**Kick-off: processor board for the turbomolecular pump controller**

Our rack controller for magnetically levitated turbomolecular pumps needs a processor board. It starts, brakes and vents the pump and reports to the customer's tool. Service technicians exchange it whole, with the power off. Plan for 2,000 a year, at no more than 250 euros each, populated and tested. Processes and suppliers are open.

Positions are in mm from the board's front left corner.

- **Room:** 112 wide, 245 long, 15 above the board, without plugs. At most 150 g, for which the chassis is qualified.
- **Chassis:** M2.5 standoffs, 8 mm high. Each frame uses one of (96.4, 4.2), (91.8, 11), (94, 17.6); then (95, 122); one of (91.5, 208.5), (93.5, 215); one of (5, 179), (5, 185.5). We can add more.
- **Bearing amplifier, 8 mm below:** 2 x 13 posts on a 2.54 grid, centred at (27, 107.5), 3.5 long on a 2.5 high bar; post 23 is missing.
- **Existing cables:** IEC 60603-13 ribbon plugs with 26 (front panel), 10 (debug), 16 (sensors), 20 (inverter) and 40 ways (remote port); XH-type plugs with 10 (supply), 3 (fan) and 7 ways (pump); PHD-type, 16 ways (serial); Micro-MaTch-type, 6 ways (position monitor); 14-way emulator plug, way 6 blanked. Remote and serial cables leave at the rear, the monitor cable at the left. Plugs need up to 1 N a way.
- **Settings:** six on/off options, changed by hand from the left with all cables in.
- **Supply:** 5 V within 3%, 3.2 A at most. A short in an outgoing feed must not stop the processor.
- **Program:** our present one, compiled for CPU32. If it hangs, the motor drive must drop out.
- **Remote port:** 24 V signals, at least 1 mm of bare board from the logic.
- **Surroundings:** rack air, 0 to 50 °C. Housings to UL 94 V-0. Boards are washed before delivery; water must get out from under the parts.

# The design

## What the cables and the rack ask of the board

Thirteen units meet the outside: eleven cable connectors, the amplifier connector and the option switch. They set the layout more than the circuit does.

- **Plug push.** At 1 N a way the remote plug presses with 40 N near the rear edge. This is the largest single push.
- **Current.** I allow 1.0 A for the board with its relays on. Six outgoing feeds limited to 0.3 A each add 1.8 A: 2.8 A, or 14 W at 5 V.
- **Heat.** About 5 W stays on the board; the other 9 W goes to other units. Over both faces, 5 W / (0.044 m² x 10 W/m²K) gives a mean rise of 11 K, so about 61 °C in 50 °C air. No heat sink is planned, but hot spots need measuring.
- **Low supply.** 5 V less 3% is 4.85 V, which leaves 0.2 V above a 4.65 V reset level; the reset chip's tolerance and the drop in plug and tracks must still be taken off.

## One board, and where the connectors go

| Choice | Taken | Alternative, and why it loses |
|---|---|---|
| Boards | one, 100 x 220 mm | a processor card on a carrier: the 132-lead processor's buses need another connector pair, and there are two boards to make, against the 250 euro limit |
| Thickness | 1.6 mm | 2.4 mm adds 100 x 220 x 0.8 mm³ x 1.85 g/cm³ = 33 g to an estimated 130 g, which breaks the 150 g limit |
| Connectors | catalogue types | own moulded blocks: a 20,000 euro tool costs 10 euros a board in the first year |
| Serial entry | from the side, flush with the rear edge | upright: its 16 N would press on a corner about 16 mm outside the line of the nearest screws |
| Option switch | sliders facing left | sliders on top: harder to reach from the left between plugged cables |

The remote and serial connectors share the rear edge, 1.1 mm apart. The monitor socket faces left and stands 0.2 mm over the edge. The panel header is at the front. The switch's sliders end 2.1 mm inside the left edge, with nothing between them and the edge.

## Keeping the board flat under the plugs

Eight holes serve the frames' own standoffs. I add six beside the plugs, at (5, 34.65), (39, 17), (27, 100), (5, 144), (34, 203) and (95, 74), and the chassis gets a standoff under each. The amplifier board must leave room for the one at (27, 100); this is to be asked. All are 2.8 mm for M2.5 screws.

The hole at (34, 203) matters most. Without it, the rear edge spans up to 96 mm between screws; with it, 61 mm. Sag goes with the cube of the span, so it falls about 3.9 times.

The hole at (95, 74) is 8.5 mm from the middle of the emulator header, where no hand fits into the 8 mm under a mounted board to support it. Without this hole, the right edge spans up to 118 mm between screws beside the header; with it, 70 mm, and the sag there falls about 4.8 times. Further back, from (95, 122) to (93.5, 215), the edge still spans up to 93 mm, so the sag under the 20 N inverter plug is to be worked out. The tracks must be led round the new hole.

I check the remote plug on a 20 mm strip of board, less two 1 mm holes. The moment is 40 N x 61 mm / 4 = 610 N·mm and the section modulus 18 x 1.6² / 6 = 7.7 mm³. That gives about 80 MPa, where FR4 breaks near 400 MPa. The same strip alone would sag about 1.4 mm. The rest of the board and the shroud help, but the middle of the plug presses up to 8 mm outside the line of the screws, so the real figure must be measured. Ceramic capacitors crack sooner than FR4: 1.4 mm of sag strains the surface by 6 x 1.6 x 1.4 / 61² = 0.36%, and they are usually tested to 0.1 to 0.25%. A standoff must be added nearer the plug's middle, or they must be kept away from it.

## Reaching the amplifier in 8 mm

A low socket hangs 5 mm under the board, with its mouth 3 mm above the amplifier board. The 2.5 mm bar passes below with 0.5 mm to spare. The 3.5 mm posts enter 3 mm into bores 4 mm deep. An ordinary 8.5 mm socket doesn't fit in the gap. Way 23 has no bore, so the amplifier mates one way only.

## Processor, interlock and isolation

The present program settles the processor: an MC68332. I take the 132-lead package with 0.635 mm lead pitch, because its corner bumpers protect the lead tips in handling.

A watchdog resets the processor if the program stops toggling it for 1.6 s. A separate programmable logic chip, an XC9536 in a PLCC-44, then drops the motor pulses and enable without needing a processor or clock.

Removing a link disables the watchdog for debugging. The logic chip senses this link and keeps the motor drive off while it is out, because a link forgotten in service would let a hung program drive the motor. Debugging without the watchdog is done with the motor off.

Each outgoing feed has its own current limiter. One common fuse would let a shorted cable take the processor down. Relays and optocouplers carry the remote signals. The layout must keep 1.5 mm of bare board around that circuit on every layer, and 1.3 mm at the relays' own pins.

## Materials and processes at 2,000 a year

| Piece | Material | Process |
|---|---|---|
| Board | FR4, four copper layers, green mask | etched, laminated, drilled, plated, routed |
| Processor, logic chip | epoxy; tinned copper leads | bought; placed and reflowed |
| Five ribbon headers | PBT-GF30 V0; gilt brass | bought; moulded, posts pressed in |
| Three wire headers, serial header | PA6 V0; tinned brass | bought; moulded, posts pressed in |
| Monitor and amplifier sockets | PBT-GF30 V0; tinned phosphor bronze | bought; moulded, contacts pressed in |
| Emulator header | PBT-GF30 V0; gilt brass | bought; moulded, posts pressed in |
| Option switch | PBT-GF30 V0; gilt phosphor bronze | bought complete |

The 13 units have 205 soldered tails, or 410,000 joints a year. That is too many to solder by hand within the price. A full solder wave would flood the small parts underneath, so selective soldering does it.

This sets the hole sizes. A 0.64 mm square post measures 0.91 mm across corners and gets a 1.0 mm hole. The serial header's 0.5 mm posts measure 0.71 mm and get 0.8 mm. Tails 3 mm long come 1.4 mm through the board.

The emulator header is a type with wash channels across its base, 0.75 mm high, between the posts. A plain bar would sit flat and hold wash water against the board.

## Order of assembly

1. Test the bare board.
2. Print, place and reflow the underside, then the top with both chips. Inspect.
3. Insert relays, headers, monitor socket and switch from above; solder them from below.
4. Insert the amplifier socket from below; solder it on top.
5. Wash and dry, then test in circuit. Switch and relays must be sealed types.
6. Load the logic chip and programs, test the function and set the options.

## Check against the brief

| Target | Verdict |
|---|---|
| 250 euros at 2,000 a year | not costed; one board, catalogue connectors and selective soldering serve it |
| 112 x 245 mm | met: 100.2 x 220 mm over the monitor socket |
| 15 mm above the board | met as drawn: the switch is 10.2 mm; relays and capacitors must be held to 12 mm |
| 150 g | estimated 130 g; to be weighed |
| Frames' standoffs | met: a hole for every listed place |
| Amplifier | posts enter 3 mm; the room left above the bar by the change below is to be checked |
| Existing cables | met by connector type, ways and exit side |
| 1 N a way | open: about 80 MPa worked out at the remote plug, too much for capacitors there; to be tested with the added standoff or clear area; the sag at the inverter plug is to be worked out |
| Options from the left | met: the sliders face left, 2.1 mm inside the edge, with nothing before them |
| Exchange as a whole | met: ten screws and the plugs free it |
| 3.2 A | 2.8 A allowed for, with every feed at its limit; to be measured |
| Short in a feed | to be tested |
| Present program | met: the MC68332 has a CPU32 core |
| Drive drops if the program hangs | to be tested; while the watchdog's link is out, the logic chip keeps the drive off |
| 1 mm to the 24 V circuit | set at 1.3 mm at the relay pins, the tightest place; to be checked on the finished copper |
| 0 to 50 °C | mean about 61 °C at the top end; hot spots to be tested |
| UL 94 V-0 | met: all connector and switch housings are V0 grades |
| Water out from under parts | missed in places: the serial header, amplifier socket and switch sit flat on the board (change below) |

These weak spots stay open:

- The processor and logic chip are old types, bought from aftermarket stock; lasting stock must be secured.
- Spikes are clamped, but a lasting over-voltage is left to the controller's supply; if that has no cut-off, the board needs one.
- The brake is outside the logic chip's interlock; the buyer must say what it should do in a hang, and the chip must then see to it.
- The relay contacts have no suppressors; an inductive load must bring its own, or the board must get them; the buyer is to be asked.

The model that follows doesn't show relays, small parts or copper yet. Besides the standoff or clear area at the remote plug, it lacks one change, which holds up its release: the serial header, amplifier socket and option switch need types with channels in the base, or feet or slotted V-0 spacers, so that water drains. For the serial header and the switch, it must be worked out how these keep the part level and firm. Under the amplifier socket, feet or a spacer must take less than the 0.5 mm to spare above the bar; whether the rest covers the tolerances of standoffs, socket and bar must still be worked out.

design.py (build123d, millimetres) builds the pieces and their assembly, and ends with product, the parts list, where each made piece names the folder of its shop programs. Its other words: bodies: what moves as one, the first standing still; joins: how the copies of a body hold; joints: a tree, each at 0 in the pose drawn; holds_by: the pair that keeps a setting, or hand, or load; stops: copies that meet at the end of a range; order: each copy with the way it comes from, and how far; show: about six seconds of the product at work; stands: false if it is held, hung or bolted down; mounted: what a wall, door or bench holds; part_of: the larger machine; yearly: how many are made in a year; spec: the ratings, loads, sizes and flows of such a product.

FILE: design.py
"""Processor board of a turbomolecular pump controller, with its connectors, option switch and two tall chips."""
from build123d import *


# Board; the origin is its front left corner
BOARD_W, BOARD_L, BOARD_T = 100, 220, 1.6
MOUNT_D = 2.8  # M2.5 pan heads on 5 mm washers, ISO 7092; of two holes close together a chassis uses one
MOUNTS = [(96.4, 4.2), (91.8, 11), (94, 17.6), (95, 122), (91.5, 208.5), (93.5, 215), (5, 179), (5, 185.5),
          (5, 34.65), (39, 17), (27, 100), (5, 144), (34, 203), (95, 74)]  # these six take the push on the plugs beside them
PITCH, POST, POST_HOLE, TAIL, POST_TIP = 2.54, 0.64, 1.0, 3, 0.15
GRIP = 0.04
AIR_C = [0, 50]
VOLTS, MOST_MA = 5, 2800  # within 3%; 1 A for the board with all relays on, and six feeds that limit at 0.3 A

# Ribbon headers, IEC 60603-13
RIBBON_W, RIBBON_H, RIBBON_END, RIBBON_WALL, RIBBON_FLOOR = 8.8, 9.3, 5.05, 1.15, 2.6
RIBBON_POST_H, FOOT_H, FOOT_L = 8.7, 0.4, 2
KEY_W, KEY_Z = 4.1, 1.4
RIB_W, RIB_T, RIB_INSET = 1.1, 0.4, 2.6
NOTCH_W, NOTCH_H = 2.2, 1.4
ARROW, ARROW_DEEP = 2.8, 0.15

# Wire headers, XH type
WIRE_PITCH, WIRE_W, WIRE_H, WIRE_END, WIRE_FRONT, WIRE_WALL, WIRE_FLOOR = 2.5, 5.75, 7, 2.45, 2.35, 0.8, 2
WIRE_POST_H, WIRE_SLOT_W, WIRE_SLOT_H, DRAIN_W, DRAIN_H = 6.4, 1.2, 3.6, 1.4, 0.75

# Side-entry header, PHD type
SIDE_PITCH, SIDE_POST, SIDE_HOLE = 2, 0.5, 0.8
SIDE_L, SIDE_H, SIDE_MOUTH, SIDE_DEEP, SIDE_ROOM, SIDE_WALL, SIDE_END = 17.9, 5, 8, 6.2, 4.8, 0.5, 0.9
SIDE_NOTCH, SIDE_RELIEF = 1.2, 2

# Monitor socket, side-entry Micro-MaTch type; the back of its body stands midway between the two rows of tails
MICRO_PITCH, MICRO_HOLE, MICRO_AXIS_Z, MICRO_STANDOFF = 1.27, 0.8, 2.75, 0.45
MICRO_BODY, MICRO_RIDGE, MICRO_RIDGE_CUT, MICRO_TAB = (9.2, 3.6, 5.1), (10, 1.7, 5.7), (6.4, 0.85), (0.8, 1.6, 2.2)
COMB_DEEP, COMB_ROOT, COMB_H, TOOTH_T, TOOTH_H, COMB_FOOT_H = 1.7, 0.5, 4.6, 0.5, 3.4, 0.8
MICRO_POCKET, MICRO_POCKET_DEEP, MICRO_LEG_W, MICRO_LEG_T, MICRO_LEG_IN = (0.9, 1.4), 3.1, 0.55, 0.25, 2.6
MICRO_KEY_AT, MICRO_KEY_D = (-4.575, 0.53), 1.5  # takes the plug's polarising peg

# Open header and underside socket
BAR_H, OPEN_POST_H = 2.54, 8.5
KEY_POST = ("Emulator header", 6)  # left out for the blanked way of a 14-way JTAG plug
SOCKET_H, SOCKET_BORE, SOCKET_DEEP = 5, 0.9, 4  # low profile: takes a header with 3.5 mm posts, on 8 mm spacers
BLANK_WAY = 23  # plugged, so that the amplifier goes on one way only

# Option switch; its back is measured from the middle of the two rows of tails
POLES, SWITCH_L, SWITCH_T, SWITCH_H, SWITCH_BACK = 6, 17.8, 5.4, 10.2, 2.3
BASE_T, BASE_RIM, LEAD_SPAN, LEAD_W, LEAD_T, KNEE_Z = 0.5, 0.7, 7.62, 0.7, 0.3, 2.8
SLIT, SLIT_INSET = (0.5, 0.3, 8), 0.8  # at each end of the cover
SLIDER, SLIDER_OUT, SLOT_DEEP, SLOT_PLAY, TRAVEL = 1.4, 0.8, 1.2, 0.1, 2

# Tall chips: a PQFP-132 with corner bumpers, JEDEC MO-069, and a PLCC-44, JEDEC MS-018
CHIP_H, CHIP_STANDOFF, CHIP_LEAD_Z, CHIP_LEAD_T, CHIP_DRAFT = 4.2, 0.6, 2.4, 0.2, 7
DIMPLE_D, DIMPLE_DEEP, INDEX_CORNER = 1.2, 0.1, 1.1  # marks of lead 1
BUMPER_W, BUMPER_SPAN, WING_W, WING_FOOT = 2.4, 27.9, 0.25, 0.8
J_W, J_SHOULDER_W, J_SHOULDER_Z, J_R, J_ANGLE = 0.45, 0.75, 1.1, 0.75, 150
# name: side of the case, span over the leads, leads a side, pitch, middle, turn
CHIPS = {"Processor": (24.1, 27.4, 33, 0.635, (58, 42), 90), "Logic chip": (16.6, 17.5, 11, 1.27, (76.3, 108), 0)}

# name: reference, columns, rows, pitch, middle of the tails, turn
UNITS = {
    "Panel header": ("J2", 13, 2, PITCH, (48.9, 7.9), 180),
    "Debug header": ("J3", 5, 2, PITCH, (77, 20.8), 0),
    "Sensor header": ("J7", 8, 2, PITCH, (23, 174), 0),
    "Inverter header": ("J8", 10, 2, PITCH, (79.2, 196), 0),
    "Remote header": ("J9", 20, 2, PITCH, (57.3, 213.5), 0),
    "Power header": ("J1", 10, 1, WIRE_PITCH, (7.3, 17.2), -90),
    "Fan header": ("J4", 3, 1, WIRE_PITCH, (81, 5.3), 0),
    "Pump header": ("J5", 7, 1, WIRE_PITCH, (69.4, 135.5), 0),
    "Serial header": ("J10", 8, 2, SIDE_PITCH, (18.1, BOARD_L - SIDE_MOUTH), 180),
    "Monitor socket": ("J11", 6, 1, MICRO_PITCH, (3.4, 135.1), -90),
    "Emulator header": ("J6", 7, 2, PITCH, (86.5, 74), 90),
    "Amplifier socket": ("J12", 13, 2, PITCH, (27, 107.5), 0),
    "Option switch": ("SW1", POLES, 2, PITCH, (10.6, 47.3), -90),
}
UNDERSIDE = "Amplifier socket"
HOLES = {"Serial header": SIDE_HOLE, "Monitor socket": MICRO_HOLE}
ON_FLOOR, HANGING = (Align.CENTER, Align.CENTER, Align.MIN), (Align.CENTER, Align.CENTER, Align.MAX)


def tails(name):
    """A unit's solder tails, about its own origin."""
    _, columns, rows, pitch, _, _ = UNITS[name]
    grid = [(at.position.X, at.position.Y) for at in GridLocations(pitch, pitch, columns, rows).local_locations]
    return [(x, PITCH * (k % 2 - 0.5)) for k, (x, _) in enumerate(grid)] if name == "Monitor socket" else grid


def on_board(name):
    *_, middle, turn = (UNITS | CHIPS)[name]
    return Pos(*middle) * Rot(Z=turn)


def seat(name):
    if name == UNDERSIDE:
        return Pos(Z=SOCKET_H) * on_board(name) * Rot(X=180)
    return Pos(Z=SOCKET_H + BOARD_T) * on_board(name)


def slider_seat(pole):
    x = (pole - (POLES - 1) / 2) * PITCH
    return seat("Option switch") * Pos(x, SLOT_DEEP - SWITCH_BACK - SWITCH_T, (SWITCH_H - TRAVEL) / 2)


def make_board():
    with BuildPart() as board:
        with BuildSketch():
            Rectangle(BOARD_W, BOARD_L, align=Align.MIN)
            with Locations(*MOUNTS):
                Circle(MOUNT_D / 2, mode=Mode.SUBTRACT)
            for name in UNITS:
                with Locations(*[on_board(name) * Pos(*at) for at in tails(name)]):
                    Circle(HOLES.get(name, POST_HOLE) / 2, mode=Mode.SUBTRACT)
        extrude(amount=BOARD_T)
    return board.part


def make_posts(name, height, less=0):
    with BuildPart() as posts:
        with BuildSketch(Plane.XY.offset(-TAIL)):
            with Locations(*[at for way, at in enumerate(tails(name), 1) if (name, way) != KEY_POST]):
                Rectangle(POST - less, POST - less)
        extrude(amount=TAIL + height)
        chamfer(posts.edges().group_by(Axis.Z)[-1], POST_TIP)
    return posts.part


def make_ribbon_header(name):
    first = tails(name)[0][0]
    length, posts = 2 * (RIBBON_END - first), make_posts(name, RIBBON_POST_H, GRIP)
    key_wall = (RIBBON_WALL - RIBBON_W) / 2
    with BuildPart() as shroud:
        with Locations((0, 0, FOOT_H)):
            Box(length, RIBBON_W, RIBBON_H - FOOT_H, align=ON_FLOOR)
        with Locations((0, 0, RIBBON_FLOOR)):
            Box(length - 2 * RIBBON_WALL, RIBBON_W - 2 * RIBBON_WALL, RIBBON_H, align=ON_FLOOR, mode=Mode.SUBTRACT)
        with GridLocations(length - FOOT_L, 0, 2, 1):  # feet
            Box(FOOT_L, RIBBON_W - 2 * RIBBON_WALL, FOOT_H, align=ON_FLOOR)
        with Locations((0, (RIBBON_W + RIB_T) / 2, FOOT_H)), GridLocations(length / 2 - RIB_INSET, 0, 3, 1):  # ribs
            Box(RIB_W, RIB_T, RIBBON_H - FOOT_H, align=ON_FLOOR)
        with Locations((0, key_wall, KEY_Z)):  # key slot
            Box(KEY_W, RIBBON_WALL, RIBBON_H, align=ON_FLOOR, mode=Mode.SUBTRACT)
        with Locations((first + 1.5 * PITCH, key_wall, RIBBON_H), (-first - PITCH / 2, key_wall, RIBBON_H)):  # rim notches
            Box(NOTCH_W, RIBBON_WALL, NOTCH_H, align=HANGING, mode=Mode.SUBTRACT)
        with BuildSketch(Plane.XZ.offset(RIBBON_W / 2)):  # moulded arrow at post 1
            with Locations((first, RIBBON_H - ARROW / 2)):
                Triangle(a=ARROW, b=ARROW, c=ARROW, rotation=180)
        extrude(amount=-ARROW_DEEP, mode=Mode.SUBTRACT)
        add(posts, mode=Mode.SUBTRACT)
    return shroud.part


def make_wire_header(name):
    first = tails(name)[0][0]
    length, posts = 2 * (WIRE_END - first), make_posts(name, WIRE_POST_H, GRIP)
    with BuildPart() as housing:
        with Locations((0, WIRE_W / 2 - WIRE_FRONT)):
            Box(length, WIRE_W, WIRE_H, align=ON_FLOOR)
            with Locations((0, 0, WIRE_FLOOR)):
                Box(length - 2 * WIRE_WALL, WIRE_W - 2 * WIRE_WALL, WIRE_H, align=ON_FLOOR, mode=Mode.SUBTRACT)
            with GridLocations(WIRE_PITCH, 0, len(tails(name)), 1):  # wash channels, open through both walls
                Box(DRAIN_W, WIRE_W, DRAIN_H, align=ON_FLOOR, mode=Mode.SUBTRACT)
        with Locations((0, WIRE_WALL / 2 - WIRE_FRONT, WIRE_H)), GridLocations(-2 * first, 0, 2, 1):  # slots for the plug's keys
            Box(WIRE_SLOT_W, WIRE_WALL, WIRE_SLOT_H, align=HANGING, mode=Mode.SUBTRACT)
        add(posts, mode=Mode.SUBTRACT)
    return housing.part


def make_serial_posts(less=0):
    tip, half = SIDE_NOTCH - SIDE_MOUTH, (SIDE_POST - less) / 2
    with BuildPart() as posts:
        for x, y in tails("Serial header"):
            z = SIDE_H / 2 + y
            with BuildSketch(Plane.YZ.offset(x)):
                with BuildLine():
                    FilletPolyline((y, -TAIL), (y, z), (tip, z), radius=SIDE_POST)
                trace(line_width=SIDE_POST)
        extrude(amount=half, both=True)
    return posts.part


def make_serial_header():
    posts, room = make_serial_posts(GRIP), SIDE_L - 2 * SIDE_END
    mouth = Plane.XZ.offset(SIDE_MOUTH).shift_origin((0, -SIDE_MOUTH, SIDE_H / 2))
    with BuildPart() as housing:
        with BuildSketch(mouth):
            Rectangle(SIDE_L, SIDE_H)
        extrude(amount=-SIDE_DEEP)
        with BuildSketch(mouth), GridLocations(SIDE_L - SIDE_END, 0, 2, 1):  # cheeks beside the bent tails
            Rectangle(SIDE_END, SIDE_H)
        extrude(amount=-SIDE_MOUTH - SIDE_PITCH / 2)
        with BuildSketch(mouth):
            Rectangle(room, SIDE_H - 2 * SIDE_WALL)
        extrude(amount=-SIDE_ROOM, mode=Mode.SUBTRACT)
        with BuildSketch(mouth):  # notches for the plug's detents and keys
            Rectangle(SIDE_L, SIDE_NOTCH)
            with Locations((0, SIDE_H / 2)), GridLocations(room - SIDE_RELIEF, 0, 2, 1):
                Rectangle(SIDE_RELIEF, 2 * SIDE_WALL)
            with Locations((0, -SIDE_H / 2)):
                Rectangle(room, 2 * SIDE_WALL)
        extrude(amount=-SIDE_RELIEF, mode=Mode.SUBTRACT)
        add(posts, mode=Mode.SUBTRACT)
    return housing.part


def make_monitor_contacts(less=0):
    row, under = PITCH / 2, MICRO_STANDOFF / 2
    low, high = MICRO_AXIS_Z - row, MICRO_AXIS_Z + row
    paths = [[(-MICRO_LEG_IN, low), (COMB_DEEP / 2, low), (COMB_DEEP / 2, under), (-row, under), (-row, -TAIL)],
             [(-MICRO_LEG_IN, high), (row, high), (row, -TAIL)]]
    with BuildPart() as contacts:
        for x, y in tails("Monitor socket"):
            with BuildSketch(Plane.YZ.offset(x)):
                with BuildLine():
                    FilletPolyline(*paths[y > 0], radius=MICRO_LEG_T)
                trace(line_width=MICRO_LEG_T - less)
        extrude(amount=(MICRO_LEG_W - less) / 2, both=True)
    return contacts.part


def make_monitor_socket():
    contacts, places = make_monitor_contacts(GRIP), tails("Monitor socket")
    ways, ahead, behind = len(places), (Align.CENTER, Align.MAX, Align.MIN), (Align.CENTER, Align.MIN, Align.MIN)
    mouth = Plane.XZ.offset(MICRO_BODY[1]).shift_origin((0, -MICRO_BODY[1], MICRO_AXIS_Z))
    with BuildPart() as housing:
        Box(*MICRO_BODY, align=ahead)
        Box(*MICRO_RIDGE, align=ahead)
        with Locations((0, -MICRO_RIDGE[1], MICRO_BODY[2])):  # the ridge is narrower between its ends
            Box(*MICRO_RIDGE_CUT, MICRO_RIDGE[2], align=behind, mode=Mode.SUBTRACT)
        with Locations((MICRO_RIDGE[0] / 2, -MICRO_TAB[1])):  # tab at the end away from the plug's peg
            Box(*MICRO_TAB, align=Align.MIN)
        with GridLocations(MICRO_PITCH, 0, ways + 1, 1):  # comb that parts the bent contacts, with a low foot at each end
            Box(TOOTH_T, COMB_ROOT, COMB_H, align=behind)
            Box(TOOTH_T, COMB_DEEP, COMB_FOOT_H, align=behind)
        with GridLocations(MICRO_PITCH, 0, ways - 1, 1):
            Box(TOOTH_T, COMB_DEEP, TOOTH_H, align=behind)
        Box(ways * MICRO_PITCH - TOOTH_T, 2 * MICRO_BODY[1], MICRO_STANDOFF, align=ON_FLOOR, mode=Mode.SUBTRACT)
        with BuildSketch(mouth):
            with Locations(*places):
                Rectangle(*MICRO_POCKET)
            with Locations(MICRO_KEY_AT):
                Circle(MICRO_KEY_D / 2)
        extrude(amount=-MICRO_POCKET_DEEP, mode=Mode.SUBTRACT)
        add(contacts, mode=Mode.SUBTRACT)
    return housing.part


def make_emulator_header():
    columns, rows = UNITS["Emulator header"][1:3]
    posts = make_posts("Emulator header", OPEN_POST_H, GRIP)
    with BuildPart() as bar:
        Box(columns * PITCH, rows * PITCH, BAR_H, align=ON_FLOOR)
        with GridLocations(PITCH, 0, columns - 1, 1):  # wash channels between the posts, open at both sides
            Box(DRAIN_W, rows * PITCH, DRAIN_H, align=ON_FLOOR, mode=Mode.SUBTRACT)
        add(posts, mode=Mode.SUBTRACT)
    return bar.part


def make_amplifier_socket():
    columns, rows = UNITS[UNDERSIDE][1:3]
    contacts = make_posts(UNDERSIDE, SOCKET_H - SOCKET_DEEP, GRIP)
    with BuildPart() as strip:
        Box(columns * PITCH, rows * PITCH, SOCKET_H, align=ON_FLOOR)
        with Locations((0, 0, SOCKET_H)), Locations(*[at for way, at in enumerate(tails(UNDERSIDE), 1) if way != BLANK_WAY]):
            Box(SOCKET_BORE, SOCKET_BORE, SOCKET_DEEP, align=HANGING, mode=Mode.SUBTRACT)
        add(contacts, mode=Mode.SUBTRACT)
    return strip.part


def make_option_switch():
    with BuildPart() as cover:
        with Locations((0, -SWITCH_BACK - SWITCH_T / 2)):
            Box(SWITCH_L, SWITCH_T, SWITCH_H, align=ON_FLOOR)
        with Locations((0, -SWITCH_BACK - SLIT_INSET)), GridLocations(SWITCH_L - SLIT[0], 0, 2, 1):
            Box(*SLIT, align=ON_FLOOR, mode=Mode.SUBTRACT)
        with BuildSketch(Plane.XZ.offset(SWITCH_BACK + SWITCH_T)):
            with Locations((0, SWITCH_H / 2)), GridLocations(PITCH, 0, POLES, 1):
                Rectangle(SLIDER + SLOT_PLAY, SLIDER + TRAVEL)
        extrude(amount=-SLOT_DEEP, mode=Mode.SUBTRACT)
    return cover.part


def make_switch_base():
    with BuildPart() as base:
        with Locations((0, BASE_T / 2 - SWITCH_BACK, SWITCH_H / 2)):
            Box(SWITCH_L - 2 * BASE_RIM, BASE_T, SWITCH_H - 2 * BASE_RIM)
    return base.part


def make_switch_leads():
    root, row = BASE_T - SWITCH_BACK, PITCH / 2
    low, high = (SWITCH_H - LEAD_SPAN) / 2, (SWITCH_H + LEAD_SPAN) / 2
    paths = [[(root, low), (-row, low), (-row, -TAIL)], [(root, high), (-row, high), (row, KNEE_Z), (row, -TAIL)]]
    with BuildPart() as leads:
        for x, y in tails("Option switch"):
            with BuildSketch(Plane.YZ.offset(x)):
                with BuildLine():
                    FilletPolyline(*paths[y > 0], radius=LEAD_T)
                trace(line_width=LEAD_T)
        extrude(amount=LEAD_W / 2, both=True)
    return leads.part


def make_slider():
    with BuildPart() as slider:
        with BuildSketch(Plane.XZ):
            Rectangle(SLIDER, SLIDER)
        extrude(amount=SLOT_DEEP + SLIDER_OUT)
    return slider.part


def make_chip(name):
    side, low, high = CHIPS[name][0], CHIP_LEAD_Z - CHIP_LEAD_T / 2, CHIP_LEAD_Z + CHIP_LEAD_T / 2
    with BuildPart() as case:
        with BuildSketch(Plane.XY.offset(low)) as outline:
            Rectangle(side, side)
            if name == "Processor":
                for angle in (45, -45):
                    Rectangle(2 * side, BUMPER_W, rotation=angle)
                Rectangle(BUMPER_SPAN, BUMPER_SPAN, mode=Mode.INTERSECT)
            else:
                chamfer(outline.vertices().sort_by_distance((-side, side, 0))[0], INDEX_CORNER)
        extrude(amount=CHIP_LEAD_T)
        extrude(case.faces().sort_by(Axis.Z)[-1], amount=CHIP_H - high, taper=CHIP_DRAFT)
        extrude(case.faces().sort_by(Axis.Z)[0], amount=low - CHIP_STANDOFF, taper=CHIP_DRAFT)
        with Locations((0, side / 2 - 1.5 * DIMPLE_D, CHIP_H)):  # dimple at lead 1
            Hole(DIMPLE_D / 2, DIMPLE_DEEP)
    return case.part


def make_wing_lead(root, tip):
    knee, sole = tip - WING_FOOT, CHIP_LEAD_T / 2
    with BuildPart() as lead:
        with BuildSketch(Plane.XZ):
            with BuildLine():
                FilletPolyline((root, CHIP_LEAD_Z), (knee, CHIP_LEAD_Z), (knee, sole), (tip, sole), radius=CHIP_LEAD_T)
            trace(line_width=CHIP_LEAD_T)
        extrude(amount=WING_W / 2, both=True)
    return lead.part


def make_j_lead(root, tip):
    knee, curl_z = tip - CHIP_LEAD_T / 2, J_R + CHIP_LEAD_T / 2
    with BuildPart() as lead:
        with BuildSketch(Plane.XZ):
            with BuildLine():
                FilletPolyline((root, CHIP_LEAD_Z), (knee, CHIP_LEAD_Z), (knee, J_SHOULDER_Z), radius=CHIP_LEAD_T)
            trace(line_width=CHIP_LEAD_T)
        extrude(amount=J_SHOULDER_W / 2, both=True)
        with BuildSketch(Plane.XZ):
            with BuildLine():
                Line((knee, J_SHOULDER_Z), (knee, curl_z))
                CenterArc((knee - J_R, curl_z), J_R, 0, -J_ANGLE)
            trace(line_width=CHIP_LEAD_T)
        extrude(amount=J_W / 2, both=True)
    return lead.part


def make_chip_leads(name, make_lead):
    side, span, count, pitch, _, _ = CHIPS[name]
    lead = make_lead(side / 2, span / 2)
    with BuildPart() as leads:
        with PolarLocations(0, 4), GridLocations(0, pitch, 1, count):
            add(lead)
    return leads.part


if __name__ == "__main__":
    slider = make_slider()
    assembly = Compound(children=[
        Location((0, 0, SOCKET_H)) * make_board(),  # Board-1
        seat("Processor") * make_chip("Processor"),  # Processor-1
        seat("Processor") * make_chip_leads("Processor", make_wing_lead),  # Processor contacts-1
        seat("Logic chip") * make_chip("Logic chip"),  # Logic chip-1
        seat("Logic chip") * make_chip_leads("Logic chip", make_j_lead),  # Logic chip contacts-1
        seat("Panel header") * make_ribbon_header("Panel header"),  # Panel header-1
        seat("Panel header") * make_posts("Panel header", RIBBON_POST_H),  # Panel header contacts-1
        seat("Debug header") * make_ribbon_header("Debug header"),  # Debug header-1
        seat("Debug header") * make_posts("Debug header", RIBBON_POST_H),  # Debug header contacts-1
        seat("Sensor header") * make_ribbon_header("Sensor header"),  # Sensor header-1
        seat("Sensor header") * make_posts("Sensor header", RIBBON_POST_H),  # Sensor header contacts-1
        seat("Inverter header") * make_ribbon_header("Inverter header"),  # Inverter header-1
        seat("Inverter header") * make_posts("Inverter header", RIBBON_POST_H),  # Inverter header contacts-1
        seat("Remote header") * make_ribbon_header("Remote header"),  # Remote header-1
        seat("Remote header") * make_posts("Remote header", RIBBON_POST_H),  # Remote header contacts-1
        seat("Power header") * make_wire_header("Power header"),  # Power header-1
        seat("Power header") * make_posts("Power header", WIRE_POST_H),  # Power header contacts-1
        seat("Fan header") * make_wire_header("Fan header"),  # Fan header-1
        seat("Fan header") * make_posts("Fan header", WIRE_POST_H),  # Fan header contacts-1
        seat("Pump header") * make_wire_header("Pump header"),  # Pump header-1
        seat("Pump header") * make_posts("Pump header", WIRE_POST_H),  # Pump header contacts-1
        seat("Serial header") * make_serial_header(),  # Serial header-1
        seat("Serial header") * make_serial_posts(),  # Serial header contacts-1
        seat("Monitor socket") * make_monitor_socket(),  # Monitor socket-1
        seat("Monitor socket") * make_monitor_contacts(),  # Monitor socket contacts-1
        seat("Emulator header") * make_emulator_header(),  # Emulator header-1
        seat("Emulator header") * make_posts("Emulator header", OPEN_POST_H),  # Emulator header contacts-1
        seat(UNDERSIDE) * make_amplifier_socket(),  # Amplifier socket-1
        seat(UNDERSIDE) * make_posts(UNDERSIDE, SOCKET_H - SOCKET_DEEP),  # Amplifier socket contacts-1
        seat("Option switch") * make_option_switch(),  # Option switch-1
        seat("Option switch") * make_switch_base(),  # Option switch base-1
        seat("Option switch") * make_switch_leads(),  # Option switch contacts-1
        *[slider_seat(pole) * slider for pole in range(POLES)],  # Slider
    ])

# Bought units: what is ordered, the housing's material and colour, the contacts' plating
# A unit's separate pins count as one piece, and the springs inside sockets and switch are left undrawn
METALS = dict.fromkeys(["Monitor socket", "Option switch", UNDERSIDE], "phosphor bronze") | dict.fromkeys(CHIPS, "copper")
RIBBON = ("shrouded ribbon header IEC 60603-13, {} ways, 2.54 mm, 1 A", "PBT-GF30 V0", "#dfdacb plastic", "gold")
WIRE = ("wire header XH type, {} ways, 2.5 mm, 3 A", "PA6 V0", "#fbfaf0 plastic", "tin")
BOUGHT = {
    "Processor": ("microcontroller MC68332, PQFP-132, 5 V", "epoxy", "#38383a plastic", "tin"),
    "Logic chip": ("programmable logic chip XC9536, PLCC-44, 5 V", "epoxy", "#38383a plastic", "tin"),
    **dict.fromkeys(["Panel header", "Debug header", "Sensor header", "Inverter header", "Remote header"], RIBBON),
    **dict.fromkeys(["Power header", "Fan header", "Pump header"], WIRE),
    "Serial header": ("side-entry header PHD type, {} ways, 2 mm, 3 A", "PA6 V0", "#f5f0e0 plastic", "tin"),
    "Monitor socket": ("side-entry ribbon socket Micro-MaTch type, {} ways, 1.27 mm, 1 A", "PBT-GF30 V0", "#ff7030 plastic", "tin"),
    "Emulator header": ("pin header 2x7, 2.54 mm pitch, straight, keyed, with wash channels", "PBT-GF30 V0", "black plastic", "gold"),
    "Option switch": (f"DIP switch, {POLES} poles, right angle, 24 V 25 mA", "PBT-GF30 V0", "#f0483a plastic", "gold"),
    UNDERSIDE: ("pin header, female 2x13, 2.54 mm pitch, 5 mm high, keyed", "PBT-GF30 V0", "black plastic", "tin"),
}
pieces = {"Board": {"folder": "board", "material": "FR4", "finish": "green mask"}}
for name, (kind, material, colour, plating) in BOUGHT.items():
    kind = kind.format(len(tails(name))) if name in UNITS else kind
    pieces[name] = {"bought": kind, "material": material, "finish": colour}
    pieces[f"{name} contacts"] = {"bought": kind, "material": METALS.get(name, "brass C260"), "finish": plating}
pieces["Option switch base"] = pieces["Option switch"] | {"finish": "black plastic"}
pieces["Slider"] = pieces["Option switch"] | {"finish": "white plastic"}
sliders = {f"option {pole + 1}": f"Slider-{pole + 1}" for pole in range(POLES)}
copies = {name: [f"{name}-1", f"{name} contacts-1"] for name in BOUGHT}
copies["Option switch"] += ["Option switch base-1", *sliders.values()]

product = {
    "name": "Turbomolecular pump controller processor board",
    "yearly": 2000,
    "part_of": "turbomolecular pump controller",
    "stands": False,
    "mounted": ["Board-1"],  # on the chassis' M2.5 standoffs and screws
    "pieces": pieces,
    "bodies": {"board": ["Board-1"], **{option: [copy] for option, copy in sliders.items()}},
    "joins": [*[[f"{name} contacts-1", "Board-1", "solder"] for name in BOUGHT],
              *[[*copies[name], "press"] for name in UNITS if name != "Option switch"]],  # barbed, as bought
    "joints": [{"name": option, "type": "slide", "on": "board", "moves": option, "at": list(slider_seat(pole).position),
                "axis": [0, 0, 1], "range": [0, TRAVEL], "holds_by": [copy, "Option switch-1"]}  # by the detent inside the switch
               for pole, (option, copy) in enumerate(sliders.items())],
    "stops": [{"joint": option, "at": end, "between": [copy, "Option switch-1"]} for option, copy in sliders.items() for end in (0, TRAVEL)],
    "order": [{"put": ["Board-1"]},
              *[{"put": unit, "from": [0, 0, -1 if name == UNDERSIDE else 1], "travel": 20} for name, unit in copies.items()]],
    "show": [*[{"move": {option: TRAVEL}, "seconds": 0.8} for option in sliders], {"move": dict.fromkeys(sliders, 0), "seconds": 1.2}],
    "spec": {"size": [BOARD_W, BOARD_L, SOCKET_H + BOARD_T + SWITCH_H], "grams": 130, "volts": VOLTS,
             "watts": VOLTS * MOST_MA / 1000,  # at most, 9 W of it passed on to other units
             "range_c": AIR_C, "celsius": AIR_C, "ambient": AIR_C[1], "vacuum": [], "wetted": [],
             "mates": [[f"{name}-1", pieces[name]["bought"]] for name in UNITS if name != "Option switch"]},
}
